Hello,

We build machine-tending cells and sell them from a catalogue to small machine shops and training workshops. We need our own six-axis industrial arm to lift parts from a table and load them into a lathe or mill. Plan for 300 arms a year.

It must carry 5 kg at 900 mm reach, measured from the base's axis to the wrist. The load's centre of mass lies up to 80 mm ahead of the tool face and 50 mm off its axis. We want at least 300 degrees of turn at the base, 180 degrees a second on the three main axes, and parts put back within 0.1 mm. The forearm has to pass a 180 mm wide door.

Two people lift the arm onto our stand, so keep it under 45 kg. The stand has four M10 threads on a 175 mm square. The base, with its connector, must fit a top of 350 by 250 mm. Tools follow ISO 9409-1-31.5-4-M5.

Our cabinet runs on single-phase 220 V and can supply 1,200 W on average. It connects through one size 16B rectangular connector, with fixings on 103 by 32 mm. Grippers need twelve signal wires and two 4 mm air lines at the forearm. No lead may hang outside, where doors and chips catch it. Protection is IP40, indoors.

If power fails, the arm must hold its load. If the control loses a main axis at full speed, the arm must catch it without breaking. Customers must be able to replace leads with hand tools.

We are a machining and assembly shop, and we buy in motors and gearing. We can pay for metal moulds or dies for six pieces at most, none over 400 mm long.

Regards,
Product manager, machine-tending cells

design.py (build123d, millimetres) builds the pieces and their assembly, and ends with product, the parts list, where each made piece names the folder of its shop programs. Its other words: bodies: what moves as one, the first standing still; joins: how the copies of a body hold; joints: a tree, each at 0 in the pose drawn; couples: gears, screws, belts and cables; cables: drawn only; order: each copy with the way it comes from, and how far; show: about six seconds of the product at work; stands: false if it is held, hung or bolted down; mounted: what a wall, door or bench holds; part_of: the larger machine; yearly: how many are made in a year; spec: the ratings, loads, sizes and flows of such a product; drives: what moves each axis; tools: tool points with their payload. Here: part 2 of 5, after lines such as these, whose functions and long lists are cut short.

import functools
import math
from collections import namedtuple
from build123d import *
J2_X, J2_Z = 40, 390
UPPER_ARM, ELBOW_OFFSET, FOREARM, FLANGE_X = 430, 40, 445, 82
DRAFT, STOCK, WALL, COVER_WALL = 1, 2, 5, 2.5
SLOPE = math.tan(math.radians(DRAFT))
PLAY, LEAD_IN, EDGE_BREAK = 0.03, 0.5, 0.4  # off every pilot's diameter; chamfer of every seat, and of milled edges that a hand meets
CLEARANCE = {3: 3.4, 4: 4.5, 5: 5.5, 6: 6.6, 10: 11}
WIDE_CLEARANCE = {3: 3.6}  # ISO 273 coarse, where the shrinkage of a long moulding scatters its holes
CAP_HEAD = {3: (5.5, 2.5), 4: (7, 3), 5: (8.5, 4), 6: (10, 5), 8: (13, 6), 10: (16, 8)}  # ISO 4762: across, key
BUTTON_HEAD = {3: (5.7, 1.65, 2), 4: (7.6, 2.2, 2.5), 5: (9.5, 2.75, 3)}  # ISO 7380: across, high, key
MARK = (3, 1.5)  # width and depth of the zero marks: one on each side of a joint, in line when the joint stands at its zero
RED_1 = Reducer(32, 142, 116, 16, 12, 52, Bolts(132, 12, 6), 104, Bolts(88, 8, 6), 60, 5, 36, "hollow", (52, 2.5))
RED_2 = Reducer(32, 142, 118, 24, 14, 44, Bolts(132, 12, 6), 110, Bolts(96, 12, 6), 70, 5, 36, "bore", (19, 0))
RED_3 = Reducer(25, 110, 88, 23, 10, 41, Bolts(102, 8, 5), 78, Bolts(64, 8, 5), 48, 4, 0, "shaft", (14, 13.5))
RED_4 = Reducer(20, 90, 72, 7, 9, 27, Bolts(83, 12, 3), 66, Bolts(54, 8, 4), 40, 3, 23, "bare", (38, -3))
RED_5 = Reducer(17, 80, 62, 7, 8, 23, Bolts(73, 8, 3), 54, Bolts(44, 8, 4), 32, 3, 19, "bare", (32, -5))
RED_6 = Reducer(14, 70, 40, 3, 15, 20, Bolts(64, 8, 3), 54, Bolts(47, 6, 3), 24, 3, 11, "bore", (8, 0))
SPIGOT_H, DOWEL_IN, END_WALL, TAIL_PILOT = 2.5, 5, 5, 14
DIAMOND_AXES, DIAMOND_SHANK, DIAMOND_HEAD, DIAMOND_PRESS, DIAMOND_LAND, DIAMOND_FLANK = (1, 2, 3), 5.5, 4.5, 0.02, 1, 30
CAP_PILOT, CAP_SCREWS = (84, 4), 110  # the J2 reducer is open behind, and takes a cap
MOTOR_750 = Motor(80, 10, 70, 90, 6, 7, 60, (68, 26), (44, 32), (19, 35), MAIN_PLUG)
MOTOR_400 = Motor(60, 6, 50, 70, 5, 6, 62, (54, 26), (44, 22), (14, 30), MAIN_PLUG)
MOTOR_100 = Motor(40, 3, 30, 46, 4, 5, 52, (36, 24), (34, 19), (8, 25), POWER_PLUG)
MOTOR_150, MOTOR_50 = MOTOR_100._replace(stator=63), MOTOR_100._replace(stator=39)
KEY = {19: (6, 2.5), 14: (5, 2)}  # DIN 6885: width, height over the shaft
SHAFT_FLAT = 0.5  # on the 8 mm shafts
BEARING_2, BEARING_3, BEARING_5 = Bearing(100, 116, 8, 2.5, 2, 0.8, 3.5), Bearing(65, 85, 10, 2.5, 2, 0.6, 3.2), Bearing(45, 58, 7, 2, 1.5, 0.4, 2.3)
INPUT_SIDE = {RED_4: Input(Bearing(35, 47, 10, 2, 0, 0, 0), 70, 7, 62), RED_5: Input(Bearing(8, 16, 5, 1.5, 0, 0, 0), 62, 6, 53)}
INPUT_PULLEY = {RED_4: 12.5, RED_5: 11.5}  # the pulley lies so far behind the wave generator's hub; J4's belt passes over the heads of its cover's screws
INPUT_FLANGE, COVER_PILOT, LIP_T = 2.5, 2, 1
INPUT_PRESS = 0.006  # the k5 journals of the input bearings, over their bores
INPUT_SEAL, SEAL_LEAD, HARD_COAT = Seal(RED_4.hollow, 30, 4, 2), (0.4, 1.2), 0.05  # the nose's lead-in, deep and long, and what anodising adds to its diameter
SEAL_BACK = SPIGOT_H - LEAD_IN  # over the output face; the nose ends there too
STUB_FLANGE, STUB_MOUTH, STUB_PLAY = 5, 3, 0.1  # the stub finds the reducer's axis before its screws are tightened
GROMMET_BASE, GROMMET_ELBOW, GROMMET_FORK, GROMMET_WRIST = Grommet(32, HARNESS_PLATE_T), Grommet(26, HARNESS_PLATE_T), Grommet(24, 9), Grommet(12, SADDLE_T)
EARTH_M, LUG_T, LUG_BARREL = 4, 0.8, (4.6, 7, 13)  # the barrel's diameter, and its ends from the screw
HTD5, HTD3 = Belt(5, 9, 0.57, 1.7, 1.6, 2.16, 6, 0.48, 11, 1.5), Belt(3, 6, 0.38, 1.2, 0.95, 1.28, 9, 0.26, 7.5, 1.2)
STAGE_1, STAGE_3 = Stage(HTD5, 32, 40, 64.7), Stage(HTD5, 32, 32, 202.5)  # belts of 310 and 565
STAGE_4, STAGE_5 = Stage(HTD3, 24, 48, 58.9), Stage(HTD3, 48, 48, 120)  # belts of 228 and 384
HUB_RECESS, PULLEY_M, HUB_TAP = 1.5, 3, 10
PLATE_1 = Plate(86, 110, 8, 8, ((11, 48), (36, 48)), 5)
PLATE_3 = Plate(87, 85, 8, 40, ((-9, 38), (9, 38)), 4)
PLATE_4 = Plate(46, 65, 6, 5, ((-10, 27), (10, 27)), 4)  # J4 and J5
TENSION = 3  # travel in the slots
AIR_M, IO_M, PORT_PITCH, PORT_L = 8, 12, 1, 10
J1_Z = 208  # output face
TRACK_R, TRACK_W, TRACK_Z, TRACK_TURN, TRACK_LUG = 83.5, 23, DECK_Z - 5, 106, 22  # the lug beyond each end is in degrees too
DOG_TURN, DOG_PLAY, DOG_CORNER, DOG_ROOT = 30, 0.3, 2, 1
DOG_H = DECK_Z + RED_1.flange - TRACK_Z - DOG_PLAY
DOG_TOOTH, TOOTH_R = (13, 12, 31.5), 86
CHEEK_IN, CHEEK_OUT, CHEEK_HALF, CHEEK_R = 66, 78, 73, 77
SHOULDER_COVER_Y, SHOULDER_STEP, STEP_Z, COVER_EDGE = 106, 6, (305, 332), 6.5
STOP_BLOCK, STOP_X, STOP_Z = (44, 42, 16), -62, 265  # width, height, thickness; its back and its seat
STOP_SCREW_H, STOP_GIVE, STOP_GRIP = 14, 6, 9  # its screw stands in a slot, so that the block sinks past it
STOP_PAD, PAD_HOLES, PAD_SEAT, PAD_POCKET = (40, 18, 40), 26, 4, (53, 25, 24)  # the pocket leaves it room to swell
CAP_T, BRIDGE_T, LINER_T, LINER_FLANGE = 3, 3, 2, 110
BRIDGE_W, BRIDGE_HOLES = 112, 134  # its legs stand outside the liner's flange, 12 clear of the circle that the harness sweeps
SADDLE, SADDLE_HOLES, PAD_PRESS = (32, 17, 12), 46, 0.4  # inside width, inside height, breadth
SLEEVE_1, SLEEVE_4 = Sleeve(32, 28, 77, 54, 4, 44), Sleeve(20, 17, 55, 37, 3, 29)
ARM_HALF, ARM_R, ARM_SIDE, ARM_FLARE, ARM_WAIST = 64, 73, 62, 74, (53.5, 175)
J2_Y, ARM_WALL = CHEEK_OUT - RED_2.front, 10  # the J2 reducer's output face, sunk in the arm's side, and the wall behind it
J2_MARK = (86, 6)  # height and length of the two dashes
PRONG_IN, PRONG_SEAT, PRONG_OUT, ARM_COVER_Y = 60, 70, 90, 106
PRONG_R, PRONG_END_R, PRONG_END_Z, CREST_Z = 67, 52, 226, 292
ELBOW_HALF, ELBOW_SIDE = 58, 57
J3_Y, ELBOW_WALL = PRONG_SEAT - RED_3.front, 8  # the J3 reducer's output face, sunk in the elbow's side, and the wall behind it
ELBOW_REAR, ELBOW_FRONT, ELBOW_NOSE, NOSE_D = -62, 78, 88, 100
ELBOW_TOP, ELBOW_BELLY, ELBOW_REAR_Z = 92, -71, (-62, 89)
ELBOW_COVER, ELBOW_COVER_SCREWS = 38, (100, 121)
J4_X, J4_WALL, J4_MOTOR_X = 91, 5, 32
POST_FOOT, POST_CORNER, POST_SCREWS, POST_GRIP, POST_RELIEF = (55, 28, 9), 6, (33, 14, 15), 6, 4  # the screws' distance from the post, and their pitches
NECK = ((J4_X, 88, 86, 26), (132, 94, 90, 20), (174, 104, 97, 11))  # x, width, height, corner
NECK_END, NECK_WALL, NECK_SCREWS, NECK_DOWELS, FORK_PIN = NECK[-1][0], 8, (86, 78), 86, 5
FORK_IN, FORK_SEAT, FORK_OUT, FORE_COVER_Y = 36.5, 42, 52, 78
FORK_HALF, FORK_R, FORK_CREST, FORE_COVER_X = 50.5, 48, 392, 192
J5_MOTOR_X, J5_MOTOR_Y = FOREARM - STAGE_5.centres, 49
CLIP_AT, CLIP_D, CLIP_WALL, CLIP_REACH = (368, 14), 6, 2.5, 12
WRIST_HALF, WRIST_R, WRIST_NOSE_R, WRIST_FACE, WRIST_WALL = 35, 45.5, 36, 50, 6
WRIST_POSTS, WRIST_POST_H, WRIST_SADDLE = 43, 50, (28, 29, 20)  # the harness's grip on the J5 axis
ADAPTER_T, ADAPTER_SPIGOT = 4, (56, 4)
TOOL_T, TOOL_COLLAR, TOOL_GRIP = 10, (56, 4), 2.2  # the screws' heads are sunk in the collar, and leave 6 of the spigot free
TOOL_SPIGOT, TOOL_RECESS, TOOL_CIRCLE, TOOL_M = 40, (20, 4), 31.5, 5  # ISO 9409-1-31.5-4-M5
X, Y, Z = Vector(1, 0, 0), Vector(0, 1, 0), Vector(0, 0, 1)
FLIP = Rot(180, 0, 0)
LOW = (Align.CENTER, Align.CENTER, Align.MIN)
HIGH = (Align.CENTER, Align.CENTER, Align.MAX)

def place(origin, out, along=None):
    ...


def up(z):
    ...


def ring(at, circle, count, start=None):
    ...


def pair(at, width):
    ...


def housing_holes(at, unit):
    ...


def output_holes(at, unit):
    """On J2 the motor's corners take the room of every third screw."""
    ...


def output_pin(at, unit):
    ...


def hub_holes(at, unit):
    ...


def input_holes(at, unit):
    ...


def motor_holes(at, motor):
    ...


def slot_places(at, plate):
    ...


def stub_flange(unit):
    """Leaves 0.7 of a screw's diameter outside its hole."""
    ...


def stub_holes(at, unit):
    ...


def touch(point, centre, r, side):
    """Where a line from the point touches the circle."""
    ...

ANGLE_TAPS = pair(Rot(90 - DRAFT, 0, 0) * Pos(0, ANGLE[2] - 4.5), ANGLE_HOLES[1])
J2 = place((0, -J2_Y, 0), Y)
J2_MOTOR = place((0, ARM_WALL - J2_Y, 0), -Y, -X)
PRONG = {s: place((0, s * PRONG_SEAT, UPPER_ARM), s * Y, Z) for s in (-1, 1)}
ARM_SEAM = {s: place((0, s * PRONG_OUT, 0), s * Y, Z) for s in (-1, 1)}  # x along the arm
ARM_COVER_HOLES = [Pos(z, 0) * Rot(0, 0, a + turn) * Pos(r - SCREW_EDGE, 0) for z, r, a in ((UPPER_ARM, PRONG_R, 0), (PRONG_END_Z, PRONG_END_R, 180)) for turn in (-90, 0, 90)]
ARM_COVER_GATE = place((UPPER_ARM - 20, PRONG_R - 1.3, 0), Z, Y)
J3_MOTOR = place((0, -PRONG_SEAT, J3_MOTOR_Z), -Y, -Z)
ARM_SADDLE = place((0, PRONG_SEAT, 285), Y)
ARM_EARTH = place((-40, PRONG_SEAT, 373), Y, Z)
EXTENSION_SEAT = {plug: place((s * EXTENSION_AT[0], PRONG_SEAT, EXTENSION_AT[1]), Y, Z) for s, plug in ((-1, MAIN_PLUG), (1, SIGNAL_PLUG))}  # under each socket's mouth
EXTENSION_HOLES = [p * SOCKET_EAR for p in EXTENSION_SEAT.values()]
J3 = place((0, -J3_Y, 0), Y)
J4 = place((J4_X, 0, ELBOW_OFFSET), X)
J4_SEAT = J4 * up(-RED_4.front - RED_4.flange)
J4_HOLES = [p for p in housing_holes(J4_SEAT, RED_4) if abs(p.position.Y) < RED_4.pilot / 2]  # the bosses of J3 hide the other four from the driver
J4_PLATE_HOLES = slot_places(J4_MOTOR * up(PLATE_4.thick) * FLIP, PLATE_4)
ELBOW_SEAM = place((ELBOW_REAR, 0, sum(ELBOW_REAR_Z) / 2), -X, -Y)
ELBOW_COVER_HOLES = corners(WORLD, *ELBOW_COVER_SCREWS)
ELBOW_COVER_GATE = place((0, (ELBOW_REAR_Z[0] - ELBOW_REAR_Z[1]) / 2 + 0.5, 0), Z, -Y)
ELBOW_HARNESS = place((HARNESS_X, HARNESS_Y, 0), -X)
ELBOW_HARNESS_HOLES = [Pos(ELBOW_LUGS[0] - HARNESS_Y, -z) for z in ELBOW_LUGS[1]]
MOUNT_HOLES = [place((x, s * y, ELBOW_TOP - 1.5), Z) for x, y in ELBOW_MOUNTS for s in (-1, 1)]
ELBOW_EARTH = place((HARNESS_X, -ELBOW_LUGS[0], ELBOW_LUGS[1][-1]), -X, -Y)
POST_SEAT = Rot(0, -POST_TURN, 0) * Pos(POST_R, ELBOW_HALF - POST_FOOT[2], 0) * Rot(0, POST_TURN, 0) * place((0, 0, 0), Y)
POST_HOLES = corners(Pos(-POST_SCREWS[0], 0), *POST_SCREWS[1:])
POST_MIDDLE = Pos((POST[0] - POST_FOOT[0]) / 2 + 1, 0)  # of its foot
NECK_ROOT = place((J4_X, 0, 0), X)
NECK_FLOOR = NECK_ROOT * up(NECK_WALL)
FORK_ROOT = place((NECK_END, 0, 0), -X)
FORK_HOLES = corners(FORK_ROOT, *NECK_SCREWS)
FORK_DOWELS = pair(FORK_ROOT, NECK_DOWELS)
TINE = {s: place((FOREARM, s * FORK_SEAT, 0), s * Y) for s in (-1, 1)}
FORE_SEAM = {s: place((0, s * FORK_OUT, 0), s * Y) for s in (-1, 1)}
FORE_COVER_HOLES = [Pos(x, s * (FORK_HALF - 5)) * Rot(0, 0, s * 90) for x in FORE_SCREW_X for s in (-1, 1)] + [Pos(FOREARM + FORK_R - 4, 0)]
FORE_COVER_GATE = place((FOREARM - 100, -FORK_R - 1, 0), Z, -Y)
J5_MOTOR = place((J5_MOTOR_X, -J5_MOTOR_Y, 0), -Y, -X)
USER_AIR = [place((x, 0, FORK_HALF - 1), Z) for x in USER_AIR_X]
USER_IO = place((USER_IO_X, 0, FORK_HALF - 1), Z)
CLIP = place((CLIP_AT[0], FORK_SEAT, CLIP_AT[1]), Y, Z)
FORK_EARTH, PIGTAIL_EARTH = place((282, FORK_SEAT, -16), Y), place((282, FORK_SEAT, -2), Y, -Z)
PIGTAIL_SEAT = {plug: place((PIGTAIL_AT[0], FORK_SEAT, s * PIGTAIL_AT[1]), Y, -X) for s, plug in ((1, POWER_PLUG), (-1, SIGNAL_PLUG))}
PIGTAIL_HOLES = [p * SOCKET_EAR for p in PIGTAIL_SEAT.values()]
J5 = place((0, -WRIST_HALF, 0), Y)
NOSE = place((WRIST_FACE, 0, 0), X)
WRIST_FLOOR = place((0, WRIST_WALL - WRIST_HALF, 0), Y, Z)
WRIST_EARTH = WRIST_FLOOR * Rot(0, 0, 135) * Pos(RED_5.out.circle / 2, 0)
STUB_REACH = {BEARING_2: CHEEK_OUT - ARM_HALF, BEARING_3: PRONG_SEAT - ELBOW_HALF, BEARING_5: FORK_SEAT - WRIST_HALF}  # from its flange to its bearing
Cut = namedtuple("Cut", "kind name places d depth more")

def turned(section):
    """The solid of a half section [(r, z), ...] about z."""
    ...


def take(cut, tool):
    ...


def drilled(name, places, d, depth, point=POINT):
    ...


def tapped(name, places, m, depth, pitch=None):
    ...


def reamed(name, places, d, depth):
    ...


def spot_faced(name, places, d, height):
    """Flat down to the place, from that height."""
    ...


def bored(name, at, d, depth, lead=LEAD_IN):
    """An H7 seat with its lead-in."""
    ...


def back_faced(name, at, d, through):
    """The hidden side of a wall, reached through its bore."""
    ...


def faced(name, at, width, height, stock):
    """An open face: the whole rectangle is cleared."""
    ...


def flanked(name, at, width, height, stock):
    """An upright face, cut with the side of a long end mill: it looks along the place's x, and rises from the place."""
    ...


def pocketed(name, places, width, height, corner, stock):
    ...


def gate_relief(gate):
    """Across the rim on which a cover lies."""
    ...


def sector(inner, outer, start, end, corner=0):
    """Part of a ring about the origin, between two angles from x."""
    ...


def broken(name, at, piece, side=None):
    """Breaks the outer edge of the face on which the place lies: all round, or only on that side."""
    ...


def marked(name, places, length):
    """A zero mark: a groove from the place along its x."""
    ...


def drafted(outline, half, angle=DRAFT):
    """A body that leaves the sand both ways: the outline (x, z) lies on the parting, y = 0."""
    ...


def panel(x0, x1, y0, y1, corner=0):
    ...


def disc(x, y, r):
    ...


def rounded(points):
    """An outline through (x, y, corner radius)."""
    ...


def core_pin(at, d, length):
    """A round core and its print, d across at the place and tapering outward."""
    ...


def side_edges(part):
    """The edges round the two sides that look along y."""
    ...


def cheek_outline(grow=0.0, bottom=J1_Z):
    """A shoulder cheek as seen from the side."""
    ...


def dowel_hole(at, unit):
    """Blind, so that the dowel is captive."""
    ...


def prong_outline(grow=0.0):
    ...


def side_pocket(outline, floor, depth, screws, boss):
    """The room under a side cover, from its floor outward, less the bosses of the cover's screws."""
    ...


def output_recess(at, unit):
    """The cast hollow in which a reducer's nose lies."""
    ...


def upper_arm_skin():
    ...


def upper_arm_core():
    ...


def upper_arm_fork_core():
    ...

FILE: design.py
def bearing_seat(at, bearing, lip):
    depth = bearing.width + bearing.gap
    spot_faced("bearing shoulder", [at * up(-depth - lip)], bearing.od - 2 * bearing.ledge, depth + lip)
    bored("bearing seat", at, bearing.od, depth)


def output_face(at, unit, wall):
    """Where a link is bolted to a reducer's output; the place looks at the reducer."""
    bored("output spigot", at, unit.spigot, wall + STOCK + 1)
    drilled("output screws", output_holes(at, unit), CLEARANCE[unit.out.m], wall + STOCK + 0.5)
    dowel_hole(at, unit)


def earth_seat(at, depth):
    """Bare metal under an earth lug."""
    pocketed("earth seat", [at * Pos(-7, 0)], 26, 12, 3.5, STOCK + 1)
    tapped("earth screw", [at], EARTH_M, depth)


def make_upper_arm():
    near, far = J2 * FLIP, place((0, ARM_HALF, 0), Y)
    with BuildPart() as arm:
        add(upper_arm_skin())
        add([upper_arm_core(), upper_arm_fork_core()], mode=Mode.SUBTRACT)
        for s in (-1, 1):
            faced("cover rim", ARM_SEAM[s] * Pos(335, 0), 335, 145, STOCK + 1)
            spot_faced("J2 ring", [place((0, s * ARM_HALF, 0), s * Y)], 2 * ARM_R - 12, STOCK + 1)
            spot_faced("J3 flange seat", [PRONG[s]], (stub_flange(RED_3) if s > 0 else RED_3.od) + 2, PRONG_OUT - PRONG_SEAT)
            bored("J3 pilot", PRONG[s], RED_3.pilot, PRONG_SEAT - PRONG_IN + 1)
            tapped("J3 flange", stub_holes(PRONG[s], RED_3) if s > 0 else housing_holes(PRONG[s], RED_3), RED_3.bolts.m, PRONG_SEAT - PRONG_IN + 2)
            tapped("cover", [ARM_SEAM[s] * p for p in ARM_COVER_HOLES], 4, 10)
            gate_relief(ARM_SEAM[s] * ARM_COVER_GATE)
            pocketed("gate", [place((0, -s, -ARM_R - 11.7), s * Y)], 50, 25, 11, 49)  # a flat where the runner was
        spot_faced("J2 output face", [near], RED_2.pilot + 2, ARM_HALF - J2_Y)
        output_face(near, RED_2, ARM_WALL)
        back_faced("J2 motor seat", J2_MOTOR, 108, RED_2.spigot)
        tapped("J2 motor", motor_holes(near, MOTOR_750), MOTOR_750.m, ARM_WALL + 2)
        pocketed("J3 motor plate seat", [J3_MOTOR * Pos(-1, 0)], PLATE_3.length + TENSION + 1, PLATE_3.width + 1, PLATE_3.corner, PRONG_OUT - PRONG_SEAT)
        tapped("J3 motor plate", slot_places(J3_MOTOR, PLATE_3), PLATE_3.m, 10)
        bearing_seat(far, BEARING_2, 5)
        pocketed("saddle seat", [ARM_SADDLE], SADDLE_HOLES + 18, 56, 6, STOCK + 1)
        tapped("cable saddle", pair(ARM_SADDLE, SADDLE_HOLES), 4, 7)
        pocketed("socket seats", [p * Pos(-14, 0) for p in EXTENSION_SEAT.values()], 35, 14, 4.5, STOCK + 1)
        tapped("sockets", EXTENSION_HOLES, 3, 9)
        earth_seat(ARM_EARTH, 12.5)
        marked("J2 zero mark", [place((s * MARK[0], -ARM_SIDE, J2_MARK[0]), -Y, s * X) for s in (-1, 1)], J2_MARK[1])
        drilled("J3 zero mark", [place((0, PRONG_IN + 4, UPPER_ARM + PRONG_R + 0.5), Z)], *MARK, point=0.3)
    return arm.part


def elbow_outline(inset=0.0):
    low, high, front = ELBOW_REAR_Z[0] + inset, ELBOW_REAR_Z[1] - inset, ELBOW_FRONT - inset * 1.9
    belly, top = ELBOW_BELLY + inset, ELBOW_TOP - inset * 1.3
    return rounded([(-90, low, 0), (-40, low, 30), (-16, belly, 60), (front, belly, 40 - inset), (front, top, 12 - inset * 1.3), (-44, top, 25), (-56, high, 15), (-90, high, 0)])


@functools.cache
def elbow_skin():
    with BuildPart() as skin:
        add(drafted(elbow_outline(), ELBOW_SIDE))
        fillet(side_edges(skin), 7)
        with Locations(J4):
            Cylinder(NOSE_D / 2, 40)
        add(drafted(panel(ELBOW_REAR - STOCK - 1, ELBOW_NOSE + STOCK + 1, -100, 120), 80), mode=Mode.INTERSECT)
        add(drafted(disc(0, 0, RED_3.pilot / 2 + 6), ELBOW_HALF + STOCK))
        add(output_recess(J3, RED_3), mode=Mode.SUBTRACT)
    return skin.part


@functools.cache
def elbow_core():
    shoulder = ELBOW_HALF - BEARING_3.width - BEARING_3.gap - 3
    with BuildPart() as core:
        add(drafted(elbow_outline(WALL), ELBOW_SIDE - WALL))
        fillet(side_edges(core), 4)
        add(core_pin(J3 * FLIP * up(-ELBOW_WALL - STOCK), RED_3.pilot + 12, 20), mode=Mode.SUBTRACT)
        add(core_pin(place((0, shoulder, 0), Y), BEARING_3.od + 10, 20), mode=Mode.SUBTRACT)
        with Locations(*[p * up(STOCK) for p in J4_PLATE_HOLES]):
            Cylinder(5.5, 35, align=HIGH, mode=Mode.SUBTRACT)  # posts of the J4 motor plate
        with Locations(*MOUNT_HOLES):
            Cylinder(8, 10.5, align=HIGH, mode=Mode.SUBTRACT)  # bosses of the user's mounts
        for p in [ELBOW_HARNESS * p for p in ELBOW_HARNESS_HOLES] + [ELBOW_EARTH]:
            extrude(p * up(STOCK) * panel(-5, 14, -5, 5, 4.5), -17, mode=Mode.SUBTRACT)  # lugs of the harness plate and the earth screw
        with Locations(POST_SEAT * POST_MIDDLE * Pos(-3, 0, -11)):
            Box(POST_FOOT[0] + 2, POST_FOOT[1] + 8, 20, align=LOW, mode=Mode.SUBTRACT)  # boss of the J3 stop
        for p in ELBOW_COVER_HOLES:
            side, high = math.copysign(1, p.position.X), math.copysign(1, p.position.Y)
            extrude(ELBOW_SEAM * p * Pos(10 * side, 10 * high, 40) * panel(-16, 16, -16, 16, 6), -56, mode=Mode.SUBTRACT)
        add(core_pin(J3 * FLIP * up(-ELBOW_WALL - 5), RED_3.spigot - 2 * STOCK, 45))
        add(core_pin(place((0, shoulder - 3, 0), Y), BEARING_3.od - 9, 35))
        with Locations(J4_SEAT):
            add(turned([(0, -10), (RED_4.pilot / 2 - STOCK, -10), (RED_4.pilot / 2 - STOCK, STOCK), (RED_4.od / 2 - 1.5, STOCK), (RED_4.od / 2 - 1.5, 40), (0, 40)]))
        add(drafted(panel(-84, J4_X + 20, -100, 120), 100), mode=Mode.INTERSECT)
    return core.part


def make_elbow():
    near, far = J3 * FLIP, place((0, ELBOW_HALF, 0), Y)
    with BuildPart() as elbow:
        add(elbow_skin())
        add(elbow_core(), mode=Mode.SUBTRACT)
        for s in (-1, 1):
            spot_faced("J3 ring", [place((0, s * ELBOW_HALF, 0), s * Y)], RED_3.pilot + 16, STOCK + 1)
        spot_faced("J3 output face", [near], RED_3.pilot + 2, ELBOW_HALF - J3_Y)
        output_face(near, RED_3, ELBOW_WALL)
        back_faced("J3 screw seat", near * up(-ELBOW_WALL), RED_3.ring - 2, RED_3.spigot)
        bearing_seat(far, BEARING_3, 4)
        faced("nose", place((ELBOW_NOSE, 0, ELBOW_OFFSET), X), NOSE_D + 6, NOSE_D + 6, 4)
        spot_faced("J4 flange seat", [J4_SEAT], RED_4.od + 1, ELBOW_NOSE - J4_SEAT.position.X)
        bored("J4 pilot", J4_SEAT, RED_4.pilot, J4_WALL + 2)
        back_faced("J4 screw seat", J4_SEAT * up(-J4_WALL), RED_4.od - 1, RED_4.pilot)
        drilled("J4 flange", J4_HOLES, CLEARANCE[RED_4.bolts.m], J4_WALL + 2)
        faced("cover rim", ELBOW_SEAM, 2 * ELBOW_HALF + 6, 160, 5)
        tapped("cover", [ELBOW_SEAM * p for p in ELBOW_COVER_HOLES], 4, 10)
        gate_relief(ELBOW_SEAM * ELBOW_COVER_GATE)
        spot_faced("motor plate posts", J4_PLATE_HOLES, 12, STOCK + 1)
        tapped("motor plate", J4_PLATE_HOLES, PLATE_4.m, 10)
        spot_faced("harness plate lugs", [ELBOW_HARNESS * p for p in ELBOW_HARNESS_HOLES], 16, STOCK + 1)
        tapped("harness plate", [ELBOW_HARNESS * p for p in ELBOW_HARNESS_HOLES], 4, 9)
        spot_faced("earth seat", [ELBOW_EARTH], 16, STOCK + 1)
        tapped("earth screw", [ELBOW_EARTH], EARTH_M, 9)
        pocketed("stop seat", [POST_SEAT * POST_MIDDLE], POST_FOOT[0] + 0.2, POST_FOOT[1] + 0.2, POST_CORNER - 0.5, POST_FOOT[2] + STOCK)
        tapped("stop", [POST_SEAT * p for p in POST_HOLES], 5, 12.5)
        marked("J3 zero mark", [place((0, ELBOW_SIDE, PRONG_R + 2), Y, Z)], 9)
        marked("J4 zero mark", [place((ELBOW_NOSE, 0, ELBOW_OFFSET + NOSE_D / 2 + 2), X, -Z)], 8)
        spot_faced("user mounts", MOUNT_HOLES, 16, 3)
        tapped("user mounts", MOUNT_HOLES, 8, 13)
    return elbow.part


def neck_loft(rows):
    with BuildPart() as body:
        loft([Plane.YZ.offset(x) * panel(-w / 2, w / 2, -h / 2, h / 2, r) for x, w, h, r in rows])
    return body.part


@functools.cache
def neck_skin():
    first, middle, last = NECK
    with BuildPart() as skin:
        add(neck_loft([(first[0] - STOCK, *first[1:]), middle, (last[0] + STOCK, *last[1:])]))
        for p in FORK_HOLES:  # the long recesses of the fork's screws
            outward = Vector(0, math.copysign(12, p.position.Y), math.copysign(12, p.position.Z))
            extrude(Pos(outward) * p * up(NECK_WALL + STOCK + 85) * panel(-19.5, 19.5, -19.5, 19.5, 7.5), 85, dir=X, taper=DRAFT, mode=Mode.SUBTRACT)
    return skin.part


@functools.cache
def neck_core():
    xs = (J4_X + NECK_WALL + STOCK, NECK[1][0], NECK_END - NECK_WALL)
    with BuildPart() as core:
        add(neck_loft([(x, w - 2 * WALL - 1, h - 2 * WALL - 1, h / 2 - 10) for x, (_, w, h, _) in zip(xs, NECK)]))
        add(core_pin(place((NECK_END - 12, 0, 0), X), 66, 45))
    return core.part


def make_forearm_neck():
    root, end = NECK_ROOT * FLIP, FORK_ROOT * FLIP
    with BuildPart() as neck:
        add(neck_skin())
        add(neck_core(), mode=Mode.SUBTRACT)
        faced("root", root, 96, 96, 5)
        bored("J4 spigot", root, RED_4.spigot, SPIGOT_H + 0.5)
        bored("cable sleeve", root * up(-SPIGOT_H - 0.5), SLEEVE_4.od, NECK_WALL)
        drilled("J4 output", output_holes(root, RED_4), CLEARANCE[RED_4.out.m], NECK_WALL + 3)
        dowel_hole(root, RED_4)
        tapped("cable sleeve", ring(root * up(-SPIGOT_H - 0.5), SLEEVE_4.circle, 3, 0), 3, NECK_WALL)
        spot_faced("fork screw seats", [p * up(NECK_WALL) for p in FORK_HOLES], 10, STOCK + 1)
        faced("end", end, 112, 104, STOCK + 1)
        spot_faced("screw seat", [NECK_FLOOR], RED_4.out.circle + 9, STOCK + 1)
        drilled("fork screws", [p * FLIP for p in FORK_HOLES], CLEARANCE[5], NECK_WALL + 1)
        reamed("fork dowels", [p * FLIP for p in FORK_DOWELS], FORK_PIN, 5.5)
        marked("J4 zero mark", [place((J4_X, 0, NECK[0][2] / 2 + 2), -X, -Z)], 7)
    return neck.part


def fork_outline(rear, grow=0.0):
    """The forearm's fork and its covers as seen from the side."""
    nose = touch((NECK_END, FORK_HALF + grow), (FOREARM, 0), FORK_R + grow, -1)
    half = FORK_HALF + grow + (nose.Y - FORK_HALF - grow) * (rear - NECK_END) / (nose.X - NECK_END)
    with BuildSketch() as outline:
        with BuildLine():
            Polyline(nose, (rear, half), (rear, -half), (nose.X, -nose.Y))
            ThreePointArc((nose.X, -nose.Y), (FOREARM + FORK_R + grow, 0), nose)
        make_face()
    return outline.sketch


def fore_cover_outline(grow=0.0):
    with BuildSketch() as outline:
        add(fork_outline(FORE_COVER_X - grow, grow))
        fillet(outline.vertices().group_by(Axis.X)[0], max(5 + grow, 3))
    return outline.sketch


def fork_section(x, half_y, half_z, corner):
    """Across the fork, with its draft."""
    crown = half_z + half_y * SLOPE
    return Plane.YZ.offset(x) * rounded([(half_y, -half_z, corner), (half_y, half_z, corner), (0, crown, 0), (-half_y, half_z, corner), (-half_y, -half_z, corner), (0, -crown, 0)])

@functools.cache
def fork_skin():
    floor, root, (_, _, height, corner) = FORK_SEAT + STOCK - FORK_OUT, NECK_END - STOCK - 1, NECK[-1]
    with BuildPart() as blend:  # from the neck's round corners to the rims of the covers
        extrude(Plane.YZ.offset(root - 1) * panel(-70, 70, -70, 70), FORE_COVER_X + 3 - root)
        loft([fork_section(root - 1, FORK_OUT + STOCK + 0.5, height / 2 - 1, corner + 5), fork_section(FORE_COVER_X + 2, FORK_OUT + STOCK + 1, FORK_HALF + 0.5, 2)], mode=Mode.SUBTRACT)
    with BuildPart() as skin:
        add(drafted(fork_outline(root, FORK_OUT * SLOPE), FORK_OUT + STOCK))
        add(blend.part, mode=Mode.SUBTRACT)
        with Locations(*FORE_SEAM.values()):
            add(side_pocket(fore_cover_outline(-4), floor, STOCK + 1 - floor, FORE_COVER_HOLES, 4), mode=Mode.SUBTRACT)
        for s in (-1, 1):  # pads under the J5 motor plate
            extrude(J5_MOTOR * up(FORK_SEAT - J5_MOTOR_Y) * Pos(0, s * PLATE_4.slots[0][1]) * panel(-17, 17, -5, 6, 4), J5_MOTOR_Y + STOCK - FORK_SEAT, taper=2)
    return skin.part


def crested(x0, x1, half):
    """From x0 to the round crest at x1, between the tines."""
    with BuildSketch() as outline:
        with BuildLine():
            ThreePointArc((x1 - half * 0.6, -half), (x1, 0), (x1 - half * 0.6, half))
            Polyline((x1 - half * 0.6, half), (x0, half), (x0, -half), (x1 - half * 0.6, -half))
        make_face()
    return outline.sketch


@functools.cache
def fork_core():
    with BuildPart() as core:
        extrude(Plane.XZ * crested(NECK_END + 8, FORK_CREST - WALL, FORK_HALF - WALL - 1), FORK_IN, both=True)
        fillet(side_edges(core), 3)
        add(core_pin(FORK_ROOT * up(-12), GROMMET_FORK.hole - 2 * STOCK, 40))
        add(drafted(panel(NECK_END - 24, FOREARM, -60, 60), 60), mode=Mode.INTERSECT)
        for window in (panel(J5_MOTOR_X - 35, J5_MOTOR_X + 24, -23.5, 23.5, 5), panel(212, 274, -33, 33, 10)):
            for s in (-1, 1):
                extrude(Plane.XZ.offset(-s * (FORK_IN - 1)) * window, 20, dir=s * Y, taper=DRAFT)
    return core.part


@functools.cache
def fork_gap_core():
    with BuildSketch() as gap:
        add(panel(FORK_CREST - 34, FOREARM + 65, -68, 68))
        add(crested(0, FORK_CREST, 58), mode=Mode.SUBTRACT)
    with BuildPart() as core:
        add(drafted(gap.sketch, FORK_IN))
        add([core_pin(TINE[s] * up(-8), RED_5.pilot - 2 * STOCK, 20) for s in (-1, 1)])
    return core.part


def make_forearm_fork():
    rim = FORK_OUT - FORK_SEAT
    with BuildPart() as fork:
        add(fork_skin())
        add([fork_core(), fork_gap_core()], mode=Mode.SUBTRACT)
        for s in (-1, 1):
            faced("cover rim", FORE_SEAM[s] * Pos(332, 0), 332, 108, STOCK + 1)
            spot_faced("J5 flange seat", [TINE[s]], RED_5.od + 1, rim)
            bored("J5 pilot", TINE[s], RED_5.pilot, FORK_SEAT - FORK_IN + 1)
            tapped("J5 flange", stub_holes(TINE[s], RED_5) if s > 0 else housing_holes(TINE[s], RED_5), RED_5.bolts.m, FORK_SEAT - FORK_IN + 1)
            tapped("cover", [FORE_SEAM[s] * p for p in FORE_COVER_HOLES], 3, 9)
            gate_relief(FORE_SEAM[s] * FORE_COVER_GATE)
        pocketed("motor plate seat", [J5_MOTOR], PLATE_4.length + TENSION + 1, PLATE_4.width + 4, 5, STOCK + 1)
        tapped("motor plate", slot_places(J5_MOTOR, PLATE_4), PLATE_4.m, J5_MOTOR_Y - FORK_IN + 1.5)
        pocketed("socket seats", [p * Pos(-14, 0) for p in PIGTAIL_SEAT.values()], 35, 12, 4.5, STOCK + 1)
        tapped("sockets", PIGTAIL_HOLES, 3, 7)
        pocketed("clip seat", [CLIP * Pos(CLIP_REACH / 2, 0)], CLIP_REACH + 16, 14, 5, rim)
        tapped("cable clip", [CLIP], 4, 7)
        earth_seat(FORK_EARTH, 7)
        earth_seat(PIGTAIL_EARTH, 7)
        marked("J5 zero mark", [place((FOREARM, FORK_IN - 2, FORK_R), Z, Y)], 7)
        faced("root", FORK_ROOT, 112, 108, 5)
        broken("edge of the root", FORK_ROOT, fork)
        bored("grommet", FORK_ROOT, GROMMET_FORK.hole, GROMMET_FORK.wall)
        tapped("neck", FORK_HOLES, 5, 14)
        reamed("neck dowel", FORK_DOWELS[:1], FORK_PIN, 7)
        reamed("diamond pin", FORK_DOWELS[1:], FORK_PIN, DIAMOND_SHANK)
        spot_faced("air port seats", USER_AIR, 15, 3)
        spot_faced("socket seat", [USER_IO], 20, 3)
        tapped("air ports", USER_AIR, AIR_M, 8, PORT_PITCH)
        tapped("user socket", [USER_IO], IO_M, 8, PORT_PITCH)
    return fork.part


@functools.cache
def wrist_skin():
    with BuildPart() as skin:
        add(drafted(disc(0, 0, WRIST_R), WRIST_HALF + STOCK))
        fillet(side_edges(skin), 6)
        with Locations(place((10, 0, 0), X)):
            Cylinder(WRIST_NOSE_R, WRIST_FACE, align=LOW)
        add(drafted(panel(-60, WRIST_FACE + STOCK + 1, -60, 60), 50), mode=Mode.INTERSECT)
    return skin.part


@functools.cache
def wrist_core():
    near, far = WRIST_HALF - WRIST_WALL - STOCK, WRIST_HALF - BEARING_5.width - BEARING_5.gap - 2.5
    with BuildPart() as core:
        with Locations(place((0, -near, 0), Y)):
            Cylinder(WRIST_R - 4.5, near + far, align=LOW)
        fillet(side_edges(core), 3)
        with Locations(place((20, 0, 0), X)):
            Cylinder(ADAPTER_SPIGOT[0] / 2 - 3.5, 60, align=LOW)
        add(drafted(panel(-60, WRIST_FACE + 22, -60, 60), 50), mode=Mode.INTERSECT)
        add(core_pin(place((0, 2 - near, 0), -Y), RED_5.spigot - 2 * STOCK, 25))
        add(core_pin(place((0, far - 2, 0), Y), BEARING_5.od - 8, 25))
    return core.part


def make_wrist_housing():
    near, far = J5 * FLIP, place((0, WRIST_HALF, 0), Y)
    with BuildPart() as wrist:
        add(wrist_skin())
        add(wrist_core(), mode=Mode.SUBTRACT)
        for side in (near, far):
            faced("side", side * Pos(5, 0), 108, 96, STOCK + 1)
        output_face(near, RED_5, WRIST_WALL)
        bearing_seat(far, BEARING_5, 3.5)
        spot_faced("screw seat", [WRIST_FLOOR], 53, STOCK + 3)
        for name, places, m in (("standoffs", pair(WRIST_FLOOR, WRIST_POSTS), 3), ("earth screw", [WRIST_EARTH], EARTH_M)):
            tapped(name, [p * up(-WRIST_WALL) * FLIP for p in places], m, WRIST_WALL + STOCK + 1.5)
        marked("J5 zero mark", [place((0, WRIST_HALF, WRIST_R + 2), Y, -Z)], 7)
        faced("nose", NOSE, 78, 78, 5)
        bored("adapter pilot", NOSE, ADAPTER_SPIGOT[0], 30)
        tapped("J6 reducer", housing_holes(NOSE, RED_6), RED_6.bolts.m, 7)
        marked("J6 zero mark", [place((WRIST_FACE, 0, WRIST_NOSE_R + 2), X, -Z)], 4)
    return wrist.part


# ================================================================ moulded covers
# Each lies with its seam on z = 0. ..._shape(0) is its outside, ..._shape(COVER_WALL) the room in it.
def recess(d, depth, draft=2, root=0):
    """A screw's recess along z, open toward x; root: the fillet round its floor."""
    with BuildPart() as tool:
        with BuildSketch():
            with Locations((8, 0)):
                SlotCenterToCenter(16, d)
        extrude(amount=depth, taper=-draft)
        if root:
            fillet(tool.faces().sort_by(Axis.Z)[0].edges(), root)
    return tool.part


def side_cover_shape(outline, depth, seat, screws, m, inset):
    head = CAP_HEAD[m][0] + 1
    with BuildPart() as body:
        extrude(outline(-inset), depth - inset, taper=2)
        fillet(body.faces().sort_by(Axis.Z)[-1].edges(), 4 - inset)
        with Locations(*screws):
            if inset:
                add(up(-1) * recess(CLEARANCE[m] + 3.4, depth, 1), mode=Mode.SUBTRACT)
                add(up(seat - 2) * recess(head + 3.6, depth), mode=Mode.SUBTRACT)
            else:
                add(up(seat) * recess(head, depth), mode=Mode.SUBTRACT)
    return body.part


def screw_holes(places, m, depth, series=CLEARANCE):
    with Locations(*places):
        Cone(series[m] / 2 + depth * SLOPE / 2, series[m] / 2, depth, align=LOW, mode=Mode.SUBTRACT)


ARM_COVER_H, FORE_COVER_H, SHOULDER_COVER_H = ARM_COVER_Y - PRONG_OUT, FORE_COVER_Y - FORK_OUT, SHOULDER_COVER_Y - CHEEK_OUT
FORE_COVER_SEAT, FORE_BEVEL = 12.5, 66  # the screws' seats over the seam; and where the 45 degree bevels, carried on, would meet the seam, from the middle


def upper_arm_cover_shape(inset):
    return side_cover_shape(prong_outline, ARM_COVER_H, ARM_COVER_H - 4.5, ARM_COVER_HOLES, 4, inset)


def make_upper_arm_cover():
    with BuildPart() as cover:
        add(upper_arm_cover_shape(0))
        add(upper_arm_cover_shape(COVER_WALL), mode=Mode.SUBTRACT)
        screw_holes(ARM_COVER_HOLES, 4, ARM_COVER_H - 4.5)
    return cover.part


def forearm_cover_shape(inset):
    """Inside, the two rear bosses run into the end wall. The long edges are bevelled, so that the forearm passes a 180 mm door at any turn of J4."""
    corner_bosses = [Pos(p.position) * Rot(0, 0, 180) for p in FORE_COVER_HOLES[:2]] if inset else []
    reach = FORE_BEVEL - inset * math.sqrt(2)
    with BuildPart() as body:
        add(side_cover_shape(fore_cover_outline, FORE_COVER_H, FORE_COVER_SEAT, FORE_COVER_HOLES + corner_bosses, 3, inset))
        extrude(Plane.YZ * rounded([(-reach - 1, -1, 0), (reach + 1, -1, 0), (reach - 40, 40, 0), (40 - reach, 40, 0)]), 2 * FOREARM, both=True, mode=Mode.INTERSECT)
    return body.part


def make_forearm_cover():
    with BuildPart() as cover:
        add(forearm_cover_shape(0))
        add(forearm_cover_shape(COVER_WALL), mode=Mode.SUBTRACT)
        screw_holes(FORE_COVER_HOLES, 3, FORE_COVER_SEAT, WIDE_CLEARANCE)
    return cover.part


ELBOW_SEAT, SEAT_FILLET = 3.5, 1  # the screws' seats over the seam, and the fillet that their heads leave room for
ELBOW_RECESSES = [p * Rot(0, 0, 0 if p.position.X > 0 else 180) for p in ELBOW_COVER_HOLES]


def elbow_cover_shape(inset):
    half, side, depth = (ELBOW_REAR_Z[1] - ELBOW_REAR_Z[0]) / 2 - 0.5 - inset, ELBOW_SIDE - inset, ELBOW_COVER - inset
    top = [(half + 0.6, -3, 0), (half - 2.4 - inset * 0.1, 12 - inset * 0.5, 12 - inset), (26 - inset * 0.3, depth, 20 - inset)]
    with BuildPart() as body:
        extrude(Plane.YZ * rounded(top + [(2 - half, depth, 8 - inset), (-half - 0.15, -3, 0)]), side + 5, both=True)
        extrude(Plane.XZ * rounded([(side + 0.3, -3, 0), (side - 4.5, 45, 0), (4.5 - side, 45, 0), (-side - 0.3, -3, 0)]), 100, both=True, mode=Mode.INTERSECT)
        flanks = body.faces().filter_by(lambda f: abs(f.normal_at().X) > 0.9)
        fillet([e for e in flanks.edges() if e.center().Z > -2], 7 - inset)
        split(bisect_by=Plane.XY)
        with Locations(*ELBOW_RECESSES):
            add(up(-1) * recess(13.4, 45) if inset else up(ELBOW_SEAT) * recess(9, 45, root=SEAT_FILLET), mode=Mode.SUBTRACT)
        if inset:
            fillet(body.edges(Select.NEW).filter_by(lambda e: e.center().Z > 0.1), COVER_WALL / 2)  # where the bosses meet the walls
    return body.part


def make_elbow_cover():
    with BuildPart() as cover:
        add(elbow_cover_shape(0))
        add(elbow_cover_shape(COVER_WALL), mode=Mode.SUBTRACT)
        screw_holes(ELBOW_COVER_HOLES, 4, ELBOW_SEAT)
    return cover.part


CENTRE_SEAT, CENTRE_BOSS = SHOULDER_COVER_H - 2, RED_2.length - RED_2.front + CAP_T  # the screw on J2, and what it draws the cover to
COVER_FOOT_HOLES = [Pos(0, J1_Z + COVER_WALL) * p * up(COVER_WALL) for p in ANGLE_TAPS]


def shoulder_cover_shape(inset, side):
    """x and y are the robot's x and z; side -1 is the near one, and the far one is its mirror."""
    high = SHOULDER_COVER_H - inset
    face = [(J1_Z - 10, high - SHOULDER_STEP, 0), (STEP_Z[0], high - SHOULDER_STEP, 30 + inset), (STEP_Z[1], high, 30 - inset), (J2_Z + 100, high, 0)]
    with BuildPart() as body:
        extrude(cheek_outline(-inset), high + 2, taper=DRAFT)
        extrude(Plane.YZ * rounded(face + [(J2_Z + 100, 50, 0), (J1_Z - 10, 50, 0)]), 150, both=True, mode=Mode.SUBTRACT)
        uprights = body.edges().filter_by(lambda e: e.center().Y < J1_Z + 5 and abs(e.tangent_at().Z) > 0.9)
        fillet(uprights, 7 - inset)
        front = body.faces().filter_by(lambda f: f.normal_at().Z > 0.5)
        fillet([e for e in front.edges() if sum(e in f.edges() for f in front) == 1], COVER_EDGE - inset)
        with Locations((J2_X, J2_Z, CENTRE_BOSS if inset else CENTRE_SEAT)):
            Cone(5.5, 7, 6, align=LOW, mode=Mode.SUBTRACT) if inset else Cone(3.5, 3.8, 4, align=LOW, mode=Mode.SUBTRACT)
        if side > 0:
            mirror(about=Plane.YZ, mode=Mode.REPLACE)
    return body.part


def shoulder_cover(side):
    with BuildPart() as cover:
        add(shoulder_cover_shape(0, side))
        add(shoulder_cover_shape(COVER_WALL, side), mode=Mode.SUBTRACT)
        screw_holes([Pos(-side * J2_X, J2_Z, CENTRE_BOSS)], 3, CENTRE_SEAT - CENTRE_BOSS)
    return cover.part


def make_right_shoulder_cover():
    with BuildPart() as cover:
        add(shoulder_cover(-1))
        drilled("foot screws", COVER_FOOT_HOLES, CLEARANCE[3], COVER_WALL + 0.5)
    return cover.part


def make_left_shoulder_cover():
    with BuildPart() as cover:
        add(shoulder_cover(1))
        drilled("foot screws", COVER_FOOT_HOLES, CLEARANCE[3], COVER_WALL + 0.5)
    return cover.part


# ..._section is the half section (r, z, chamfer) that the lathe cuts.
def chamfered(section):
    points = []
    for k, (r, z, *size) in enumerate(section):
        corner = Vector(r, z)
        ends = [corner + (Vector(*section[j % len(section)][:2]) - corner).normalized() * size[0] for j in (k - 1, k + 1)] if size else [corner]
        points += [(round(p.X, 3), round(p.Y, 3)) for p in ends]
    return points


def revolved(section):
    with BuildSketch(Plane.XZ) as half:
        Polygon(*section, align=None)
    revolve(half.sketch, Axis.Z)


def stub_bore(bearing):
    return bearing.bore / 2 - min(4, bearing.width / 2 - 0.5)


def stub_section(unit, bearing):
    """The hollow journal opposite a reducer: the harness crosses the joint through it."""
    flange, pilot, journal, bore = stub_flange(unit) / 2, (unit.pilot - STUB_PLAY) / 2, (bearing.bore + 0.02) / 2, stub_bore(bearing)
    reach, end = STUB_REACH[bearing], STUB_REACH[bearing] + bearing.width
    return chamfered([(bore, -STUB_FLANGE, STUB_MOUTH), (flange, -STUB_FLANGE, LEAD_IN), (flange, 0), (pilot, 0), (pilot, reach - 1.5, LEAD_IN), (bearing.bore / 2 + 2, reach - 1.5),
                      (bearing.bore / 2 + 2, reach), (journal, reach), (journal, end, LEAD_IN), (bore, end, 1)])


def stub(unit, bearing):
    with BuildPart() as piece:
        revolved(stub_section(unit, bearing))
        drilled("flange screws", stub_holes(FLIP * up(STUB_FLANGE), unit), CLEARANCE[unit.bolts.m], STUB_FLANGE + 0.5)
    return piece.part


def make_j2_stub():
    with BuildPart() as piece:
        add(stub(RED_2, BEARING_2))
        drilled("cover bridge", pair(FLIP * up(STUB_FLANGE), BRIDGE_HOLES), CLEARANCE[4], STUB_FLANGE + 0.5)
    return piece.part


def make_j3_stub():
    return stub(RED_3, BEARING_3)


def make_j5_stub():
    return stub(RED_5, BEARING_5)


LINER_R, LINER_END = stub_bore(BEARING_2) + 0.04, STUB_REACH[BEARING_2] + BEARING_2.width + 1
LINER_SECTION = chamfered([(LINER_R - LINER_T, -STUB_FLANGE - LINER_T, STUB_MOUTH), (LINER_FLANGE / 2, -STUB_FLANGE - LINER_T, 1), (LINER_FLANGE / 2, -STUB_FLANGE), (LINER_R, -STUB_FLANGE, STUB_MOUTH - LEAD_IN),
                           (LINER_R, LINER_END, 0.3), (LINER_R - LINER_T, LINER_END, 1)])


def make_j2_sleeve():
    """Lines the bore and the face of the J2 stub, round which the harness slides. It is pressed in, and the leaning legs of the cover's bridge keep it there."""
    with BuildPart() as liner:
        revolved(LINER_SECTION)
    return liner.part


CAP_SECTION = chamfered([(0, -CAP_PILOT[1]), ((CAP_PILOT[0] - PLAY) / 2, -CAP_PILOT[1], LEAD_IN), ((CAP_PILOT[0] - PLAY) / 2, 0), (RED_2.pilot / 2, 0), (RED_2.pilot / 2, CAP_T, LEAD_IN), (0, CAP_T)])


def make_j2_cap():
    with BuildPart() as cap:
        revolved(CAP_SECTION)
        drilled("cap screws", ring(up(CAP_T), CAP_SCREWS, 4), CLEARANCE[3], CAP_T + 0.5)
        tapped("cover screw", [up(CAP_T)], 3, 4.5)
    return cap.part


ADAPTER_RECESS = ADAPTER_T + RED_6.front + RED_6.flange - RED_6.length - 0.2
ADAPTER_SECTION = chamfered([(MOTOR_50.pilot / 2, -ADAPTER_SPIGOT[1], LEAD_IN), ((ADAPTER_SPIGOT[0] - PLAY) / 2, -ADAPTER_SPIGOT[1], LEAD_IN), ((ADAPTER_SPIGOT[0] - PLAY) / 2, 0),
                             (RED_6.od / 2, 0), (RED_6.od / 2, ADAPTER_T, 0.3), (RED_6.pilot / 2, ADAPTER_T, 0.3), (RED_6.pilot / 2, ADAPTER_RECESS), (MOTOR_50.pilot / 2, ADAPTER_RECESS)])


def make_j6_adapter():
    with BuildPart() as adapter:
        revolved(ADAPTER_SECTION)
        drilled("reducer screws", housing_holes(up(ADAPTER_T), RED_6), CLEARANCE[RED_6.bolts.m], ADAPTER_T + 0.5)
        tapped("motor", motor_holes(up(ADAPTER_T), MOTOR_50), MOTOR_50.m, ADAPTER_T + ADAPTER_SPIGOT[1] + 1.5)
    return adapter.part


TOOL_SECTION = chamfered([(RED_6.spigot / 2, SPIGOT_H + 0.2), (RED_6.spigot / 2, 0, 0.3), (TOOL_COLLAR[0] / 2, 0, 0.3), (TOOL_COLLAR[0] / 2, TOOL_COLLAR[1], 0.3),
                          ((TOOL_SPIGOT - 0.02) / 2, TOOL_COLLAR[1]), ((TOOL_SPIGOT - 0.02) / 2, TOOL_T, LEAD_IN), (TOOL_RECESS[0] / 2, TOOL_T, LEAD_IN),
                          (TOOL_RECESS[0] / 2, TOOL_T - TOOL_RECESS[1]), (RED_6.hollow / 2, TOOL_T - TOOL_RECESS[1]), (RED_6.hollow / 2, SPIGOT_H + 0.2)])


def make_tool_flange():
    collar = up(TOOL_COLLAR[1])
    with BuildPart() as flange:
        revolved(TOOL_SECTION)
        tapped("tool screws", ring(up(TOOL_T), TOOL_CIRCLE, 4), TOOL_M, TOOL_T + 2)
        reamed("tool pin", [Pos(TOOL_CIRCLE / 2, 0, TOOL_T)], TOOL_M, TOOL_T + 1)
        spot_faced("screw heads", output_holes(up(TOOL_GRIP), RED_6), 6, TOOL_COLLAR[1] - TOOL_GRIP)
        drilled("J6 output", output_holes(up(TOOL_GRIP), RED_6), CLEARANCE[RED_6.out.m], TOOL_GRIP + 0.5)
        reamed("J6 pin", output_pin(collar, RED_6), RED_6.pin, TOOL_COLLAR[1] + 1)
        marked("J6 zero mark", [collar * Pos(-TOOL_COLLAR[0] / 2 - 2, 0)], 5)
    return flange.part


def sleeve_section(size):
    tube = (size.od - 0.2) / 2
    return chamfered([(size.bore / 2, -size.length, 0.3), (tube, -size.length, 0.3), (tube, 0), (size.flange / 2, 0), (size.flange / 2, size.thick, 0.3), (size.bore / 2, size.thick, 1.5)])


def sleeve(size):
    """Keeps the harness off the fast hollow shaft."""
    with BuildPart() as piece:
        revolved(sleeve_section(size))
        drilled("flange screws", ring(up(size.thick), size.circle, 3, 0), CLEARANCE[3], size.thick + 0.5)
    return piece.part


def make_j1_sleeve():
    return sleeve(SLEEVE_1)


def make_j4_sleeve():
    return sleeve(SLEEVE_4)


def tip_radius(belt, teeth):
    return round(teeth * belt.pitch / (2 * math.pi) - belt.under, 2)


HEAD_RECESS = 3.2


def pulley_rim(belt, teeth):
    """One flange, on z = 0: the two pulleys of a belt have theirs on opposite sides."""
    tip = tip_radius(belt, teeth)
    rim = round(tip + belt.back + 0.5)
    return [(rim, 0, 0.3), (rim, belt.flange), (tip, belt.flange), (tip, belt.flange + belt.face, 0.3)]


def pulley_section(belt, teeth, bore, hub=None):
    outside, top = pulley_rim(belt, teeth), belt.flange + belt.face
    if not hub:
        return chamfered([(bore / 2, 0, 0.3), *outside, (bore / 2, top, 0.3)])
    return chamfered([(bore / 2, HUB_RECESS), (hub / 2, HUB_RECESS), (hub / 2, 0, 0.3), *outside, (hub / 2 + 0.5, top), (hub / 2 + 0.5, top - HEAD_RECESS), (bore / 2, top - HEAD_RECESS)])


def groove_points(belt, teeth):
    """Half an HTD groove about x: the centre of its bottom arc, the two ends of its flank, and the centre and the end of its tip arc."""
    tip, flank = tip_radius(belt, teeth), X.rotate(Axis.Z, belt.flare)
    bottom, side = X * (tip - belt.depth + belt.groove), Z.cross(flank)
    beside, reach = bottom + side * (belt.groove + belt.corner), tip - belt.corner + 0.02  # the tip arc runs out just over the rim
    corner = beside + flank * (math.sqrt(reach ** 2 - beside.dot(side) ** 2) - beside.dot(flank))
    return bottom, bottom + side * belt.groove, corner - side * belt.corner, corner, corner + corner.normalized() * belt.corner


def grooved(belt, teeth):
    bottom, low, high, _, rim = points = groove_points(belt, teeth)
    with BuildSketch() as groove:
        with BuildLine():
            ThreePointArc(low, bottom - X * belt.groove, (low.X, -low.Y))
            for s in (-1, 1):
                Line((low.X, s * low.Y), (high.X, s * high.Y))
                RadiusArc((high.X, s * high.Y), (rim.X, s * rim.Y), -s * belt.corner)
            Polyline(rim, (rim.X + 1, rim.Y), (rim.X + 1, -rim.Y), (rim.X, -rim.Y))
        make_face()
    take(Cut("teeth", "belt teeth", ring(up(belt.flange), 0, teeth, 0), 2 * belt.groove, belt.face, points), Solid.extrude(groove.face(), Z * belt.face))


def set_screw_place(belt, r):
    return place((r, 0, belt.flange + belt.face / 2), X)


def seat_radius(shaft):
    """Where a set screw bears: on the key, or on the flat."""
    return shaft / 2 + (KEY[shaft][1] if shaft in KEY else -SHAFT_FLAT)


def shaft_pulley(belt, teeth, shaft):
    tip = tip_radius(belt, teeth)
    with BuildPart() as pulley:
        revolved(pulley_section(belt, teeth, shaft))
        grooved(belt, teeth)
        if shaft in KEY:
            Box(seat_radius(shaft) + 0.3, KEY[shaft][0], 40, align=(Align.MIN, Align.CENTER, Align.CENTER), mode=Mode.SUBTRACT)
        tapped("set screw", [set_screw_place(belt, tip)], 4 if shaft in KEY else 3, tip - shaft / 2 + 1)
    return pulley.part


def hub_pulley(belt, teeth, unit):
    with BuildPart() as pulley:
        revolved(pulley_section(belt, teeth, unit.hollow, unit.hub[0]))
        grooved(belt, teeth)
        drilled("hub screws", hub_holes(up(belt.flange + belt.face - HEAD_RECESS), unit), CLEARANCE[PULLEY_M], belt.face - HEAD_RECESS + 0.5)
    return pulley.part


def make_j1_motor_pulley():
    return shaft_pulley(HTD5, STAGE_1.motor_teeth, MOTOR_750.shaft[0])


def make_j1_reducer_pulley():
    return hub_pulley(HTD5, STAGE_1.reducer_teeth, RED_1)


def make_j3_pulley():
    return shaft_pulley(HTD5, STAGE_3.motor_teeth, MOTOR_400.shaft[0])


def make_wrist_motor_pulley():
    return shaft_pulley(HTD3, STAGE_4.motor_teeth, MOTOR_100.shaft[0])


def make_j5_motor_pulley():
    """A second one sits on the J5 input shaft."""
    return shaft_pulley(HTD3, STAGE_5.motor_teeth, MOTOR_150.shaft[0])


def journal_pulley_section():
    """Its k5 journal is pressed into the J4 input bearing, whose C3 clearance takes up the warm aluminium's growth.
    Its nose centres the wave generator, and runs on into the shaft seal, hard anodised and polished."""
    bearing, bore, nose, hub = INPUT_SIDE[RED_4].bearing, SLEEVE_4.od / 2 + 0.5, (RED_4.hollow - PLAY - HARD_COAT) / 2, RED_4.hub[0] / 2
    behind = INPUT_PULLEY[RED_4]
    journal, shoulder, top = (bearing.bore + INPUT_PRESS) / 2, bearing.width - behind, HTD3.flange + HTD3.face
    end = -behind - RED_4.hub[1] - RED_4.length - SEAL_BACK
    return chamfered([(bore, end, 0.2), (nose - SEAL_LEAD[0], end), (nose, end + SEAL_LEAD[1]), (nose, -behind), (journal, -behind, 0.3), (journal, shoulder), (hub, shoulder), (hub, 0),
                      *pulley_rim(HTD3, STAGE_4.reducer_teeth), (hub - 1, top), (hub - 1, top - HEAD_RECESS), (bore, top - HEAD_RECESS)])


def make_wrist_reducer_pulley():
    seat = HTD3.flange + HTD3.face - HEAD_RECESS
    with BuildPart() as pulley:
        revolved(journal_pulley_section())
        grooved(HTD3, STAGE_4.reducer_teeth)
        drilled("hub screws", hub_holes(up(seat), RED_4), CLEARANCE[PULLEY_M], seat + INPUT_PULLEY[RED_4] + 0.5)
    return pulley.part


def input_cover_section(unit):
    """z = 0 lies on the reducer's back. J4's bearing goes in from outside, and a retainer holds it against the lip; J5's goes in from inside."""
    bearing, across, thick, _ = INPUT_SIDE[unit]
    seat, lip, pilot = bearing.od / 2, bearing.od / 2 - bearing.ledge, spline_radius(unit) + 0.1 - PLAY / 2
    floor = thick - bearing.width if unit is RED_4 else bearing.width + 0.1
    if unit is RED_4:
        inner, end = [(seat, thick, LEAD_IN), (seat, floor), (lip, floor), (lip, floor - LIP_T, 0.3)], floor - LIP_T
    else:
        inner, end = [(lip, thick, 0.3), (lip, floor), (seat, floor), (seat, 0, 0.3), (pilot - 3, 0), (pilot - 3, -COVER_PILOT)], -COVER_PILOT
    return chamfered([*inner, (pilot, end, LEAD_IN), (pilot, 0), (across / 2, 0), (across / 2, thick, 0.3)])


def make_j4_input_cover():
    thick = INPUT_SIDE[RED_4].thick
    with BuildPart() as cover:
        revolved(input_cover_section(RED_4))
        drilled("cover screws", input_holes(up(thick), RED_4), CLEARANCE[3], thick + 0.5)
    return cover.part


def make_j5_input_cover():
    grip = INPUT_SIDE[RED_5].thick - HEAD_RECESS
    with BuildPart() as cover:
        revolved(input_cover_section(RED_5))
        spot_faced("screw heads", input_holes(up(grip), RED_5), 6, HEAD_RECESS)
        drilled("cover screws", input_holes(up(grip), RED_5), CLEARANCE[3], grip + 0.5)
    return cover.part


def input_shaft_section():
    """z = 0 lies on the wave generator, whose bore takes the pilot. Each bearing is pressed on a k5 journal, up to a shoulder."""
    bearing, pilot, flange = INPUT_SIDE[RED_5].bearing, (RED_5.hollow - PLAY) / 2, RED_5.hub[0] / 2
    journal, shoulder, shaft = (bearing.bore + INPUT_PRESS) / 2, bearing.bore / 2 + 1, bearing.bore / 2 - 0.01
    inner, outer, end = END_WALL + ring_depth(RED_5) - RED_5.length, END_WALL, INPUT_PULLEY[RED_5] + HTD3.flange + HTD3.face
    return chamfered([(0, inner - bearing.width), (journal, inner - bearing.width, 0.3), (journal, inner), (shoulder, inner), (shoulder, inner + 1), (pilot, inner + 1, LEAD_IN),
                      (pilot, 0), (flange, 0), (flange, INPUT_FLANGE, 0.3), (shoulder, INPUT_FLANGE), (shoulder, outer), (journal, outer), (journal, outer + bearing.width),
                      (shaft, outer + bearing.width + 0.5), (shaft, end, LEAD_IN), (0, end)])


def make_j5_input_shaft():
    d = INPUT_SIDE[RED_5].bearing.bore
    with BuildPart() as shaft:
        revolved(input_shaft_section())
        drilled("hub screws", hub_holes(up(INPUT_FLANGE), RED_5), CLEARANCE[PULLEY_M], INPUT_FLANGE + 0.5)
        flanked("flat", Pos(seat_radius(d), 0, INPUT_PULLEY[RED_5]), d, HTD3.flange + HTD3.face, SHAFT_FLAT)
    return shaft.part


# ================================================================ milled pieces
def motor_plate(size, motor):
    with BuildPart() as plate:
        extrude(panel(-size.length / 2, size.length / 2, -size.width / 2, size.width / 2, size.corner), size.thick)
        bored("motor pilot", FLIP, motor.pilot, size.thick + 0.5)
        tapped("motor", motor_holes(FLIP, motor), motor.m, size.thick + 2)
        d = CLEARANCE[size.m]
        with BuildSketch() as slot:
            SlotCenterToCenter(TENSION, d)
        take(Cut("slot", "belt tension", slot_places(FLIP, size), d, size.thick + 0.5, TENSION), Solid.extrude(slot.face(), -Z * size.thick))
    return plate.part


def make_j1_motor_plate():
    return motor_plate(PLATE_1, MOTOR_750)

def make_j3_motor_plate():
    return motor_plate(PLATE_3, MOTOR_400)


def make_wrist_motor_plate():
    return motor_plate(PLATE_4, MOTOR_100)


STOP_CORNER = 2


def slotted(name, at, d, length, depth):
    """From the place along its y."""
    with BuildSketch() as slot:
        SlotCenterToCenter(length, d)
    take(Cut("slot", name, [at * Rot(0, 0, 90) * Pos(length / 2, 0)], d, depth, length), Solid.extrude(slot.face(), -Z * depth))


def stop_outline():
    width, height, _ = STOP_BLOCK
    return panel(-width / 2, width / 2, -STOP_SCREW_H, height - STOP_SCREW_H, STOP_CORNER)


def make_j2_stop():
    thick = STOP_BLOCK[2]
    with BuildPart() as stop:
        extrude(stop_outline(), thick)
        slotted("screw head", up(thick), BUTTON_HEAD[5][0] + 1, STOP_GIVE, thick - STOP_GRIP)
        slotted("screw", up(STOP_GRIP), CLEARANCE[5], STOP_GIVE, STOP_GRIP + 0.5)
    return stop.part


def make_j2_stop_pad():
    width, breadth, height = STOP_PAD
    with BuildPart() as pad:
        extrude(panel(-width / 2, width / 2, -breadth / 2, breadth / 2, STOP_CORNER), height)
        spot_faced("screw heads", pair(up(PAD_SEAT), PAD_HOLES), 6, height - PAD_SEAT)
        drilled("screws", pair(up(PAD_SEAT), PAD_HOLES), CLEARANCE[3], PAD_SEAT + 0.5)
    return pad.part


def dog_outline():
    return sector(TRACK_R - TRACK_W / 2 + DOG_PLAY, TRACK_R + TRACK_W / 2 - DOG_PLAY, -DOG_TURN, DOG_TURN, DOG_CORNER)


def make_j1_stop_dog():
    """Its long foot is guided by both walls of the track, its floor and the keeper."""
    width, thick, height = DOG_TOOTH
    with BuildPart() as dog:
        extrude(dog_outline(), DOG_H, dir=Z)
        extrude(panel(TOOTH_R - width / 2, TOOTH_R + width / 2, -thick / 2, thick / 2, DOG_CORNER), height)
        fillet(dog.faces().filter_by(Plane.XY).group_by(Axis.Z)[1][0].inner_wires()[0].edges(), DOG_ROOT)
    return dog.part
